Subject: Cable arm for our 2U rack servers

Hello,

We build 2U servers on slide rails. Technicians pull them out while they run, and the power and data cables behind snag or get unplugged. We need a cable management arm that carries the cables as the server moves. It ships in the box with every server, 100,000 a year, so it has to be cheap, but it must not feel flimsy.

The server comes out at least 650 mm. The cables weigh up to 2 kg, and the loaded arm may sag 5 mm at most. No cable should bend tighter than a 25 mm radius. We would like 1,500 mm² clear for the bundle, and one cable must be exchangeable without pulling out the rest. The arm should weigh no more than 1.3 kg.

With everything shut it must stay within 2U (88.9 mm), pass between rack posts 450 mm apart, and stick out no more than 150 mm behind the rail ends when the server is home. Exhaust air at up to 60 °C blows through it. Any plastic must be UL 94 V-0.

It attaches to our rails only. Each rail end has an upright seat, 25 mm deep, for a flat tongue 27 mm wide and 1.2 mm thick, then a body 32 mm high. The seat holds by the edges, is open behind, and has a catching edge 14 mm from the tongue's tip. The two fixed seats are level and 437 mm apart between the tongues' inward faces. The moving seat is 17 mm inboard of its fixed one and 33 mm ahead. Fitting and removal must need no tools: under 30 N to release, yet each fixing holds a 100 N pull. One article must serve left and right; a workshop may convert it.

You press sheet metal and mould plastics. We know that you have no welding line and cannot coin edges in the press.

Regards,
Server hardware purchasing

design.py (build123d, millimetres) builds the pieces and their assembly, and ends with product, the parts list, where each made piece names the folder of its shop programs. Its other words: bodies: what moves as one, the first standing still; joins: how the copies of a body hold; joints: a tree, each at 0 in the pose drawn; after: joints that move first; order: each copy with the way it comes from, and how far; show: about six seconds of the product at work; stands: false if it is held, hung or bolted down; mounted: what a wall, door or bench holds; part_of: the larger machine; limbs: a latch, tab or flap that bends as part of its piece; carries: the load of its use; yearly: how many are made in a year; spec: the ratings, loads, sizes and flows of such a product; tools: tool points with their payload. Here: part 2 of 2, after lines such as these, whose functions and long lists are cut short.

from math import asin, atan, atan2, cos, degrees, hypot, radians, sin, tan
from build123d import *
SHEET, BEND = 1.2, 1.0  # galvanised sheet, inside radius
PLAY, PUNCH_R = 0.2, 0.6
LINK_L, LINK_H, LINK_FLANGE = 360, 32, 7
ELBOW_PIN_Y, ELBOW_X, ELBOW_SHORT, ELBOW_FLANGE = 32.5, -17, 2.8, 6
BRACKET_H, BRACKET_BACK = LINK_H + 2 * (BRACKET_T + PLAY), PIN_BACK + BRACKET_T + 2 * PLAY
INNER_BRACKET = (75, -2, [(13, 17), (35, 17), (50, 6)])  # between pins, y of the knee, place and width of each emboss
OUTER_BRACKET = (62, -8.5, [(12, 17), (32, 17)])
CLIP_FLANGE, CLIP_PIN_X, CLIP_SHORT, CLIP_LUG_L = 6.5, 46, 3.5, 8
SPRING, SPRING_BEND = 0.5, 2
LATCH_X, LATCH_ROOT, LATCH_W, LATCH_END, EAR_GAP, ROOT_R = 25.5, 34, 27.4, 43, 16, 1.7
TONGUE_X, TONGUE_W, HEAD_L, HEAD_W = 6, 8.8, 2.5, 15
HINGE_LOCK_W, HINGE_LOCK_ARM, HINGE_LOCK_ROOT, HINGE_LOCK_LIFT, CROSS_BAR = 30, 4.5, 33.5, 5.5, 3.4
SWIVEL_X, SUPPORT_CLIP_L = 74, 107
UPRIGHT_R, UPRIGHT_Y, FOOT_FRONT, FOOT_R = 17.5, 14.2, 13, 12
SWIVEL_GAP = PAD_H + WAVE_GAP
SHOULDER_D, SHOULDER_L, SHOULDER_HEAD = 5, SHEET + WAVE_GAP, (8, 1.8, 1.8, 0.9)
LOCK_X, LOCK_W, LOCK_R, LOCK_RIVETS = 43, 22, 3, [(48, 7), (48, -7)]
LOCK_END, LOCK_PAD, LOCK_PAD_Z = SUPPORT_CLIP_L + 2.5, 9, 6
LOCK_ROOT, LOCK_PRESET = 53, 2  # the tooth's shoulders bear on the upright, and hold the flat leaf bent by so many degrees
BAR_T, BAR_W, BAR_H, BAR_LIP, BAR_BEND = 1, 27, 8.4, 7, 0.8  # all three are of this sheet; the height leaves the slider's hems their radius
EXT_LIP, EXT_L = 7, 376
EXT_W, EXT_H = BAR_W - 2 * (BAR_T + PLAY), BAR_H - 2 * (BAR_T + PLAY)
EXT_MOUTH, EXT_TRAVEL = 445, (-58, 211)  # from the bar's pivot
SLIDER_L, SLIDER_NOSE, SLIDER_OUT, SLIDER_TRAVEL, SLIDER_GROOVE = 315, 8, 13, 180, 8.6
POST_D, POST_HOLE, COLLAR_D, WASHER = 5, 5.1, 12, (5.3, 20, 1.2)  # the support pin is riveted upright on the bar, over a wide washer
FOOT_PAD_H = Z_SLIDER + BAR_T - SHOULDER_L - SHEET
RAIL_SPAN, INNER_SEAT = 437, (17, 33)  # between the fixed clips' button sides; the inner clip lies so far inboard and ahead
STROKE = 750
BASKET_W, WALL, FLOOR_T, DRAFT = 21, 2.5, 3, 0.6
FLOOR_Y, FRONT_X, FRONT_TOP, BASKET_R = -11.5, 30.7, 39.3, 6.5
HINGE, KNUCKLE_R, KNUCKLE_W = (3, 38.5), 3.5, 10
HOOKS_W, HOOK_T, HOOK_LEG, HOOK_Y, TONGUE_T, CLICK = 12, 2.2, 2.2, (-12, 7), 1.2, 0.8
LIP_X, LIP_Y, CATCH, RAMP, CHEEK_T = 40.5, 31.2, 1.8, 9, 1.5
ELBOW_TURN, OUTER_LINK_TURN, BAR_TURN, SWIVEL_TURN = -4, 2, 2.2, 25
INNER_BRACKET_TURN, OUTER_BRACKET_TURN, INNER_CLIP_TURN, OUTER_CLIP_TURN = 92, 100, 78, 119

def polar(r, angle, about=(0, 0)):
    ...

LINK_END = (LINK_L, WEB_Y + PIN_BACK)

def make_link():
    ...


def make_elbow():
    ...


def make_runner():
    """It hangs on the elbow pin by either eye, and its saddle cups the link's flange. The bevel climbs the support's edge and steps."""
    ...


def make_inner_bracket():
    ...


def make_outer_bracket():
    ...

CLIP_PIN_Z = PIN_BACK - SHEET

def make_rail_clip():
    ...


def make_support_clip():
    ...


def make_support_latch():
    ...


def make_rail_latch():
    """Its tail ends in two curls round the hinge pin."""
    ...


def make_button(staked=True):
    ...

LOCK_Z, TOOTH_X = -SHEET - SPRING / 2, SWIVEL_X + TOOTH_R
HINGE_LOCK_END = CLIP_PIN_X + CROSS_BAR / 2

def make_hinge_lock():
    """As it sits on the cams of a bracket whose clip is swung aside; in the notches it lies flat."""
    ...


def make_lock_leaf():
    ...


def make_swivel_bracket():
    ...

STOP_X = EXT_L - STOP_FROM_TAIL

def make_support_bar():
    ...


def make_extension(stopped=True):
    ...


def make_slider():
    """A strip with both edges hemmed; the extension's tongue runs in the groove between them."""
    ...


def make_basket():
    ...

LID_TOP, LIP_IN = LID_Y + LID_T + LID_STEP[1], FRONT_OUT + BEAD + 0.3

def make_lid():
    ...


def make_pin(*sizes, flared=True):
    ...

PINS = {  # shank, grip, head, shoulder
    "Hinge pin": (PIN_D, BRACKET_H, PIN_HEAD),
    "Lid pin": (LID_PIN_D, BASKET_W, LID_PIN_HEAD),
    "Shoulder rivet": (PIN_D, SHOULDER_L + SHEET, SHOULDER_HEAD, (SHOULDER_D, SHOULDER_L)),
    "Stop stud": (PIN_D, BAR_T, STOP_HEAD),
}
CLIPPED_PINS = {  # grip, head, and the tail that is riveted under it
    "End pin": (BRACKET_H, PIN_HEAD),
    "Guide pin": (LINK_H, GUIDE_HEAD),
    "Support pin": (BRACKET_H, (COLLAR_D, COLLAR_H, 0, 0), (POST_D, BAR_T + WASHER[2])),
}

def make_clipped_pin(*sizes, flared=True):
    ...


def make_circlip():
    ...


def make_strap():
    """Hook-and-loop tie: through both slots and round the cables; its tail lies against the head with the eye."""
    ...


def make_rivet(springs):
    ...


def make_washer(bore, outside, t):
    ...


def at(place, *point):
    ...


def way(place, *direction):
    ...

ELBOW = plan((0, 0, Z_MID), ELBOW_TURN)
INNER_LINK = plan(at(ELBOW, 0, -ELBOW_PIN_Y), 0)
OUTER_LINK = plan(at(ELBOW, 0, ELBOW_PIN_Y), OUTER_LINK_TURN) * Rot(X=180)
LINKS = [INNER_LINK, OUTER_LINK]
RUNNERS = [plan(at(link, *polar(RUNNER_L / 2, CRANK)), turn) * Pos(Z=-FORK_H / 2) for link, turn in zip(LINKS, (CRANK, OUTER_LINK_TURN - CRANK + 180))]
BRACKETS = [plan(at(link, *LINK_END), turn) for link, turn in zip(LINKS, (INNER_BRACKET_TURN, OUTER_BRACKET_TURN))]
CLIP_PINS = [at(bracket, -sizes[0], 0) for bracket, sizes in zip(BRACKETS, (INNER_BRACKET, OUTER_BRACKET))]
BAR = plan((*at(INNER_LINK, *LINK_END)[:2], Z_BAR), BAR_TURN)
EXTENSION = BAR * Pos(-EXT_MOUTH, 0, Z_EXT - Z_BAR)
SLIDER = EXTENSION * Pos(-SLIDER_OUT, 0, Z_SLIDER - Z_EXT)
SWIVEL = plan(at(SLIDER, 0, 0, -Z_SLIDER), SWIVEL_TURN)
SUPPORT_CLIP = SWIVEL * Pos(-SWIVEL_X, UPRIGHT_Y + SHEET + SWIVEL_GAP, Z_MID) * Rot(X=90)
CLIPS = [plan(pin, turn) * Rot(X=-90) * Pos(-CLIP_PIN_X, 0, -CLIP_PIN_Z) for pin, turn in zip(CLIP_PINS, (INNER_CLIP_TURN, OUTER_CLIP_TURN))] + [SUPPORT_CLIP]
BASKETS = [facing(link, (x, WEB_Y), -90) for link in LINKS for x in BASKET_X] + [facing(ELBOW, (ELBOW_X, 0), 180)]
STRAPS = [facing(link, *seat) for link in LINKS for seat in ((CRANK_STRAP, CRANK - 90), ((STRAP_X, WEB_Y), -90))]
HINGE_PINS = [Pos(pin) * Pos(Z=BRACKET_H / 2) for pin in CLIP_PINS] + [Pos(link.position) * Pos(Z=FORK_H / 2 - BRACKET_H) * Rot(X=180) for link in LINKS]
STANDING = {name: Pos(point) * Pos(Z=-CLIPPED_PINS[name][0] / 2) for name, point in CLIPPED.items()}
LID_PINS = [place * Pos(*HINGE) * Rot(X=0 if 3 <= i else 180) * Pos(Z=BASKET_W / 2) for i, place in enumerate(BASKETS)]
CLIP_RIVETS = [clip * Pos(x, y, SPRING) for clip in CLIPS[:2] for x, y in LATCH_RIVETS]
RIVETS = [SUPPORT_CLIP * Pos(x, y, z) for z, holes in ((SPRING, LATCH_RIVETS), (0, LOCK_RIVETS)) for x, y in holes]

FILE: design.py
if __name__ == "__main__":
    link, rail_clip, rail_latch, hinge_lock, button = make_link(), make_rail_clip(), make_rail_latch(), make_hinge_lock(), make_button()
    basket, lid, strap, wave_washer = make_basket(), make_lid(), make_strap(), make_washer(5.3, 10, 0.5)
    runner, rivet, clip_rivet, circlip = make_runner(), make_rivet(1), make_rivet(2), make_circlip()
    pin = {name: make_pin(*sizes) for name, sizes in PINS.items()} | {name: make_clipped_pin(*sizes) for name, sizes in CLIPPED_PINS.items()}
    assembly = Compound(children=[
        *[place * link for place in LINKS],  # Link
        ELBOW * make_elbow(),  # Elbow-1
        BRACKETS[0] * make_inner_bracket(),  # Inner bracket-1
        BRACKETS[1] * make_outer_bracket(),  # Outer bracket-1
        *[place * rail_clip for place in CLIPS[:2]],  # Rail clip
        *[place * rail_latch for place in CLIPS[:2]],  # Rail latch spring
        *[place * hinge_lock for place in CLIPS[:2]],  # Hinge lock
        *[place * clip_rivet for place in CLIP_RIVETS],  # Clip rivet
        SUPPORT_CLIP * make_support_clip(),  # Support clip-1
        SUPPORT_CLIP * make_support_latch(),  # Support latch spring-1
        SUPPORT_CLIP * make_lock_leaf(),  # Lock leaf-1
        *[place * Pos(Z=SPRING) * button for place in CLIPS],  # Button
        *[place * rivet for place in RIVETS],  # Rivet
        BAR * make_support_bar(),  # Support bar-1
        EXTENSION * make_extension(),  # Extension-1
        SLIDER * make_slider(),  # Slider-1
        SWIVEL * make_swivel_bracket(),  # Swivel bracket-1
        SLIDER * Pos(Z=BAR_T) * pin["Shoulder rivet"],  # Shoulder rivet-1
        SUPPORT_CLIP * Pos(SWIVEL_X, 0, SHOULDER_L) * pin["Shoulder rivet"],  # Shoulder rivet-2
        SWIVEL * Pos(Z=SHEET + FOOT_PAD_H) * wave_washer,  # Wave washer-1
        SUPPORT_CLIP * Pos(SWIVEL_X, 0) * wave_washer,  # Wave washer-2
        EXTENSION * Pos(STOP_X, 0, EXT_H) * pin["Stop stud"],  # Stop stud-1
        *[place * runner for place in RUNNERS],  # Runner
        *[place * pin["Hinge pin"] for place in HINGE_PINS],  # Hinge pin
        STANDING["Support pin"] * pin["Support pin"],  # Support pin-1
        STANDING["End pin"] * pin["End pin"],  # End pin-1
        STANDING["Guide pin"] * pin["Guide pin"],  # Guide pin-1
        *[place * Pos(Z=CLIPPED_PINS[name][0] + PLAY) * circlip for name, place in STANDING.items()],  # Circlip
        BAR * Pos(Z=BAR_H - BAR_T - WASHER[2]) * make_washer(*WASHER),  # Washer-1
        *[place * basket for place in BASKETS],  # Basket
        *[place * lid for place in BASKETS],  # Lid
        *[place * pin["Lid pin"] for place in LID_PINS],  # Lid pin
        *[place * strap for place in STRAPS],  # Strap
    ])

STEEL = {"material": "galvanised steel DX51D", "finish": "zinc steel"}
STRONG = {**STEEL, "material": "galvanised steel HX340LAD"}  # for what bears the laden arm while the support is off its rail
STRIP = {"material": "stainless spring steel 301", "finish": "stainless steel"}
WIRE = {"material": "cold-heading steel C10C", "finish": "zinc steel"}
BLUE = {"material": "PC-ABS V0", "finish": "#5aa7ea plastic"}
MADE = {
    **dict.fromkeys(["Link", "Elbow", "Support clip", "Support bar", "Slider", "Swivel bracket"], STEEL),
    **dict.fromkeys(["Inner bracket", "Outer bracket", "Rail clip"], STRONG),
    "Extension": {**STEEL, "set": True},
    **dict.fromkeys(["Rail latch spring", "Support latch spring", "Lock leaf"], {**STRIP, "flexible": True}),
    "Hinge lock": STRIP,
    **dict.fromkeys(PINS, {**WIRE, "set": True}),
    "End pin": WIRE, "Guide pin": WIRE, "Support pin": {**WIRE, "material": "bolt steel 23MnB4", "set": True},
    "Basket": {"material": "PC-ABS V0", "finish": "black plastic"}, "Lid": BLUE, "Button": {**BLUE, "set": True},
    "Runner": {"material": "PA6 V0", "finish": "black plastic"},
}
LATCHES = ["Rail latch spring-1", "Rail latch spring-2", "Support latch spring-1"]
CLIP_BODIES = ["Rail clip-1", "Rail clip-2", "Support clip-1"]
CLIP_NAMES = ["inner clip", "outer clip", "support clip"]
CARRIERS = ["inner link"] * 3 + ["outer link"] * 3 + ["elbow"]
SEATS = ["Link-1"] * 3 + ["Link-2"] * 3 + ["Elbow-1"]
ELBOW_PINS = ["Hinge pin-3", "Hinge pin-4"]
UP, DOWN = (0, 0, 1), (0, 0, -1)
LID_SWINGS = (160, 162, 164) * 2 + (191,)  # until a lid lies on the one opposite, or the seventh on its own basket
OPENED = {"outer elbow": -45, "inner elbow": -45}
IN_LINE = {"inner clip": INNER_BRACKET_TURN - INNER_CLIP_TURN, "outer clip": OUTER_BRACKET_TURN - OUTER_CLIP_TURN}
CATCH_SWING, LOCK_SWING = 2.5, 3.5


def fitted(stroke):
    """The joints with the server so far out. The rails are not part of the product, so the loops that they close are worked out here"""
    inset, ahead = INNER_SEAT[0], INNER_SEAT[1] + OUTER_BRACKET[0] - INNER_BRACKET[0] + stroke  # from the outer link's end to the inner's
    elbow = -degrees(asin(inset / (2 * ELBOW_PIN_Y))) * (1 - (stroke / STROKE) ** 2)
    x, y = polar(2 * ELBOW_PIN_Y, elbow - 90, (inset, ahead))
    lean = -degrees(atan(x / y))
    spread = degrees(asin(y / cos(radians(lean)) / (2 * hypot(*LINK_END))) + atan2(LINK_END[1], LINK_L))
    across = RAIL_SPAN - CLIP_PIN_Z - inset - (UPRIGHT_Y + SHEET + SWIVEL_GAP)  # from the bar's pivot to the foot
    along = OUTER_BRACKET[0] + CLIP_PIN_X - SWIVEL_X - ahead
    bar, out = degrees(atan2(along, across)), hypot(across, along) - EXT_MOUTH - SLIDER_OUT
    extension = out * (EXT_TRAVEL[1] / (EXT_TRAVEL[1] + SLIDER_TRAVEL) if out > 0 else 0.9)
    outer, inner, bar = lean + spread - OUTER_LINK_TURN, lean - spread, bar - BAR_TURN
    return {"outer link": outer - 90 + OUTER_BRACKET_TURN, "outer elbow": elbow - ELBOW_TURN - outer, "inner elbow": inner - elbow + ELBOW_TURN,
            "inner bracket": 90 - INNER_BRACKET_TURN - inner, "support": bar - inner, "extension": extension, "slider": out - extension, "foot": 90 - SWIVEL_TURN - bar}


POSES = [fitted(stroke) for stroke in (0, 100, 250, 400, 530, 630, 700, STROKE)]


def lids(joint, angle):
    return {f"{joint} {n}": angle for n in range(1, 8)}


def copies(name, *numbers):
    return [f"{name}-{n}" for n in numbers]


def put(names, direction=None, travel=20, **words):
    return {"put": names.split(", "), **({"from": direction, "travel": travel} if direction else {}), **words}


def hinge(name, on, moves, point, swing=None, axis=UP, **words):
    return {"name": name, "type": "hinge", "on": on, "moves": moves, "at": tuple(point), "axis": axis, **({"range": swing} if swing else {}), **words}


def slide(name, on, place, travel, **words):
    return {"name": name, "type": "slide", "on": on, "moves": name, "at": tuple(place.position), "axis": way(place, -1, 0, 0), "range": travel, **words}


def clip_rivets(i):
    return copies("Clip rivet", 2 * i + 1, 2 * i + 2) if i < 2 else copies("Rivet", 1, 2)


def clip_parts(i):
    return [CLIP_BODIES[i], LATCHES[i], f"Button-{i + 1}", *clip_rivets(i)]


def clip_steps(i):
    front = way(CLIPS[i], *UP)
    latch_unit = {"group": f"latch {i + 1}", "steps": [put(LATCHES[i]), put(f"Button-{i + 1}", front)]}
    lock = [put(f"Hinge lock-{i + 1}", way(CLIPS[i], *DOWN))] if i < 2 else []
    return [put(CLIP_BODIES[i]), latch_unit, put(f"@latch {i + 1}", front), *lock, put(", ".join(clip_rivets(i)), front)]


def basket_steps(n):
    place = BASKETS[n - 1]
    return [{"group": f"basket {n}", "steps": [put(f"Basket-{n}"), put(f"Lid-{n}", UP), put(f"Lid pin-{n}", way(LID_PINS[n - 1], *UP), 30)]},
            put(f"@basket {n}", path=[(0, 0, HOOK_LEG + 0.1), way(place, 15, 0, 0)])]


product = {
    "name": "2U cable management arm",
    "yearly": 100000,
    "part_of": "rack server on slide rails",
    "stands": False,
    "mounted": CLIP_BODIES,
    "pieces": {
        **{name: {"folder": name.lower().replace(" ", "_"), **words} for name, words in MADE.items()},
        "Rivet": {"bought": "RIVET 2.5x1.7"},
        "Clip rivet": {"bought": "RIVET 2.5x2.2"},
        "Circlip": {"bought": "DIN6799 3.2"},
        "Wave washer": {"bought": "DIN137 M5"},  # 1 high when free and squeezed to 0.8 and 0.6, but drawn flat
        "Washer": {"bought": "large or penny washer M5, 20 x 1.2, zinc steel", "material": "mild steel", "finish": "zinc steel", "grams": 2.75},
        "Strap": {"bought": "hook-and-loop cable tie 16 x 200", "material": "fabric", "finish": "black fabric", "grams": 2},
    },
    "bodies": {
        "outer bracket": ["Outer bracket-1", "End pin-1", "Circlip-2", "Hinge pin-2"],
        "outer link": ["Link-2", "Runner-2", "Guide pin-1", "Circlip-3", *copies("Basket", 4, 5, 6), *copies("Strap", 3, 4)],
        "elbow": ["Elbow-1", "Basket-7", *ELBOW_PINS],
        "inner link": ["Link-1", "Runner-1", *copies("Basket", 1, 2, 3), *copies("Strap", 1, 2)],
        "inner bracket": ["Inner bracket-1", "Hinge pin-1"],
        "inner clip": [*clip_parts(0), "Hinge lock-1"],
        "outer clip": [*clip_parts(1), "Hinge lock-2"],
        "bar": ["Support bar-1", "Support pin-1", "Washer-1", "Circlip-1"],
        "extension": ["Extension-1", "Stop stud-1"],
        "slider": ["Slider-1"],
        "swivel": ["Swivel bracket-1", "Shoulder rivet-1", "Wave washer-1"],
        "support clip": [*clip_parts(2), "Lock leaf-1", "Shoulder rivet-2", "Wave washer-2", *copies("Rivet", 3, 4)],
        **{f"lid {n}": [f"Lid-{n}", f"Lid pin-{n}"] for n in range(1, 8)},
    },
    "joins": [
        *[[f"Hinge pin-{n}", eye, "stake"] for n, eye in enumerate(["Inner bracket-1", "Outer bracket-1", "Elbow-1", "Elbow-1"], 1)],
        ["Support pin-1", "Support bar-1", "stake"], ["Stop stud-1", "Extension-1", "stake"],
        ["Shoulder rivet-1", "Swivel bracket-1", "stake"], ["Shoulder rivet-2", "Support clip-1", "stake"],
        *[[f"Button-{n}", spring, "stake"] for n, spring in enumerate(LATCHES, 1)],
        *[[f"Basket-{n}", seat, "snap"] for n, seat in enumerate(SEATS, 1)],
        *[[f"Lid pin-{n}", f"Lid-{n}", "stake"] for n in range(1, 8)],
        *[[f"Strap-{n}", f"Link-{(n + 1) // 2}", "tie"] for n in range(1, 5)],  # threaded through two slots and closed on itself
    ],
    "joints": [
        hinge("outer link", "outer bracket", "outer link", BRACKETS[1].position, (-136, 91), after=OPENED),
        hinge("outer elbow", "outer link", "elbow", OUTER_LINK.position, (-80, 0)),
        hinge("inner elbow", "elbow", "inner link", INNER_LINK.position, (-90, 10), after={"outer elbow": -11}),
        hinge("inner bracket", "inner link", "inner bracket", BRACKETS[0].position, (-63, 138), after=OPENED),
        hinge("inner clip", "inner bracket", "inner clip", CLIP_PINS[0], (-165, 38), after=OPENED, holds_by=["inner clip lock", "Inner bracket-1"]),
        hinge("outer clip", "outer bracket", "outer clip", CLIP_PINS[1], (-200, 0), after=OPENED, holds_by=["outer clip lock", "Outer bracket-1"]),
        hinge("support", "inner link", "bar", BAR.position, (-19, 335), after={**OPENED, "extension": EXT_TRAVEL[1]}),
        slide("extension", "bar", EXTENSION, EXT_TRAVEL, after={"foot": 65}),
        slide("slider", "extension", SLIDER, (-20, SLIDER_TRAVEL), after={"extension": 50}),
        hinge("foot", "slider", "swivel", SWIVEL.position, (-28, 163), holds_by=["Wave washer-1", "Slider-1"]),
        # To change sides, the three clipped pins are drawn, the links are turned end for end and both brackets over, the pins go into
        # the links that are then inner and outer, and the support clip is swivelled: the arm is its own mirror image
        hinge("change sides", "swivel", "support clip", at(SUPPORT_CLIP, SWIVEL_X, 0), (0, 180), way(SUPPORT_CLIP, *UP),
              after={"lock": LOCK_SWING}, lifted=True, holds_by=["lock", "Swivel bracket-1"]),
        *[hinge(f"lid {n}", CARRIERS[n - 1], f"lid {n}", at(place, *HINGE), (0, LID_SWINGS[n - 1]), way(place, *UP), after={f"catch {n}": CATCH_SWING}, holds_by=[f"Lid-{n}", f"catch {n}"])
          for n, place in enumerate(BASKETS, 1)],
    ],

    "limbs": [  # each bends along its length, not at one root
        *[{"name": f"{name} release", "of": spring, "box": [(0, -HEAD_W / 2 - 0.1, -1), (LATCH_ROOT - 0.7, HEAD_W / 2 + 0.1, 4)],
           "at": at(place, LATCH_ROOT - 0.7, 0, SPRING / 2), "axis": way(place, 0, -1, 0), "range": (0, 5.2), "with": [f"Button-{n}"]}
          for n, (name, spring, place) in enumerate(zip(CLIP_NAMES, LATCHES, CLIPS), 1)],
        *[{"name": f"{name} lock", "of": f"Hinge lock-{n}", "box": [(HINGE_LOCK_ROOT, -BRACKET_H, -CLIP_FLANGE), (HINGE_LOCK_END + 1, BRACKET_H, 0)],
           "at": at(place, HINGE_LOCK_ROOT, 0, LOCK_Z), "axis": way(place, 0, -1, 0), "range": (0, HINGE_LOCK_LIFT), "after": {**OPENED, name: IN_LINE[name]}}
          for n, (name, place) in enumerate(zip(IN_LINE, CLIPS), 1)],
        {"name": "lock", "of": "Lock leaf-1", "box": [(LOCK_ROOT, -LOCK_W, -CLIP_FLANGE), (LOCK_END + 1, LOCK_W, 9)], "at": at(SUPPORT_CLIP, LOCK_ROOT, 0, LOCK_Z), "axis": way(SUPPORT_CLIP, 0, 1, 0), "range": (0, LOCK_SWING)},
        *[{"name": f"catch {n}", "of": f"Basket-{n}", "box": [(FRONT_X - BASKET_R, 2 * FLOOR_Y, -BASKET_W), (LIP_X, LID_TOP, BASKET_W)], "at": at(place, FRONT_X - BASKET_R, FLOOR_Y - FLOOR_T / 2), "axis": way(place, *UP), "range": (0, CATCH_SWING)}
          for n, place in enumerate(BASKETS, 1)],
    ],
    "order": [
        put("Elbow-1"),
        *[step for i in (0, 1) for step in (
            {"group": f"link {i + 1}", "steps": [put(f"Link-{i + 1}"), *[step for n in (1, 2, 3) for step in basket_steps(3 * i + n)]]},
            put(f"@link {i + 1}", path=[way(LINKS[i], 12, 0, 0), way(LINKS[i], 0, -60, 0)]))],
        put("Runner-1, Runner-2", DOWN), put(", ".join(ELBOW_PINS), DOWN, 45),
        *basket_steps(7),
        put("Guide pin-1", DOWN, 45), put("Circlip-3", (1, 0, 0), 8),
        {"group": "inner end", "steps": [*clip_steps(0), put("Inner bracket-1", way(CLIPS[0], 1, 0, 0.1)), put("Hinge pin-1", UP, 45)]},
        put("@inner end", (0, -1, 0), 30),
        {"group": "outer end", "steps": [*clip_steps(1), put("Outer bracket-1", way(CLIPS[1], 1, 0, 0.1)), put("Hinge pin-2", UP, 45)]},
        put("@outer end", (1, 0, 0), 40), put("End pin-1", DOWN, 45), put("Circlip-2", (1, 0, 0), 8),
        {"group": "support clip", "steps": [*clip_steps(2), put("Lock leaf-1", path=[way(SUPPORT_CLIP, 0, 0, -3), way(SUPPORT_CLIP, 30, 0, 0)]), put("Rivet-3, Rivet-4", way(SUPPORT_CLIP, *UP)),
                                            put("Wave washer-2", way(SUPPORT_CLIP, *UP)), put("Swivel bracket-1", path=[way(SUPPORT_CLIP, -8, 0, 0), way(SUPPORT_CLIP, 0, 0, 15)]), put("Shoulder rivet-2", way(SUPPORT_CLIP, *UP))]},
        {"group": "bar", "steps": [put("Support bar-1"), put("Washer-1", way(BAR, 1, 0, 0), 30), put("Support pin-1", UP)]},
        {"group": "support", "steps": [put("Slider-1"), put("Shoulder rivet-1", UP), put("Wave washer-1", DOWN), put("@support clip", DOWN, 50),
                                       put("Extension-1", way(BAR, 1, 0, 0), SLIDER_L), put("@bar", way(BAR, 1, 0, 0), EXT_L), put("Stop stud-1", UP)]},
        put("@support", DOWN, 70), put("Circlip-1", (1, 0, 0), 8),
        *[put(f"Strap-{n}", in_place="threaded") for n in range(1, 5)],
    ],
    "show": [
        {"move": {**IN_LINE, **POSES[0]}, "seconds": 1}, {"move": {f"{name} lock": HINGE_LOCK_LIFT for name in IN_LINE}, "seconds": 0.1},
        {"move": lids("catch", CATCH_SWING), "seconds": 0.2}, {"move": lids("lid", 95), "seconds": 0.7}, {"move": lids("lid", 0), "seconds": 0.6}, {"move": lids("catch", 0), "seconds": 0.1},
        *[{"move": pose, "seconds": 0.28, "steady": True} for pose in POSES[1:] + POSES[-2::-1]],
    ],
    "carries": [{"on": copies("Basket", *range(1, 8)), "newtons": 20}],
    "spec": {"grams": 1000, "swap": {"pull": (0, 1, 0), "grip": "Support clip-1", "release": "support clip release", "tools": False}},
}
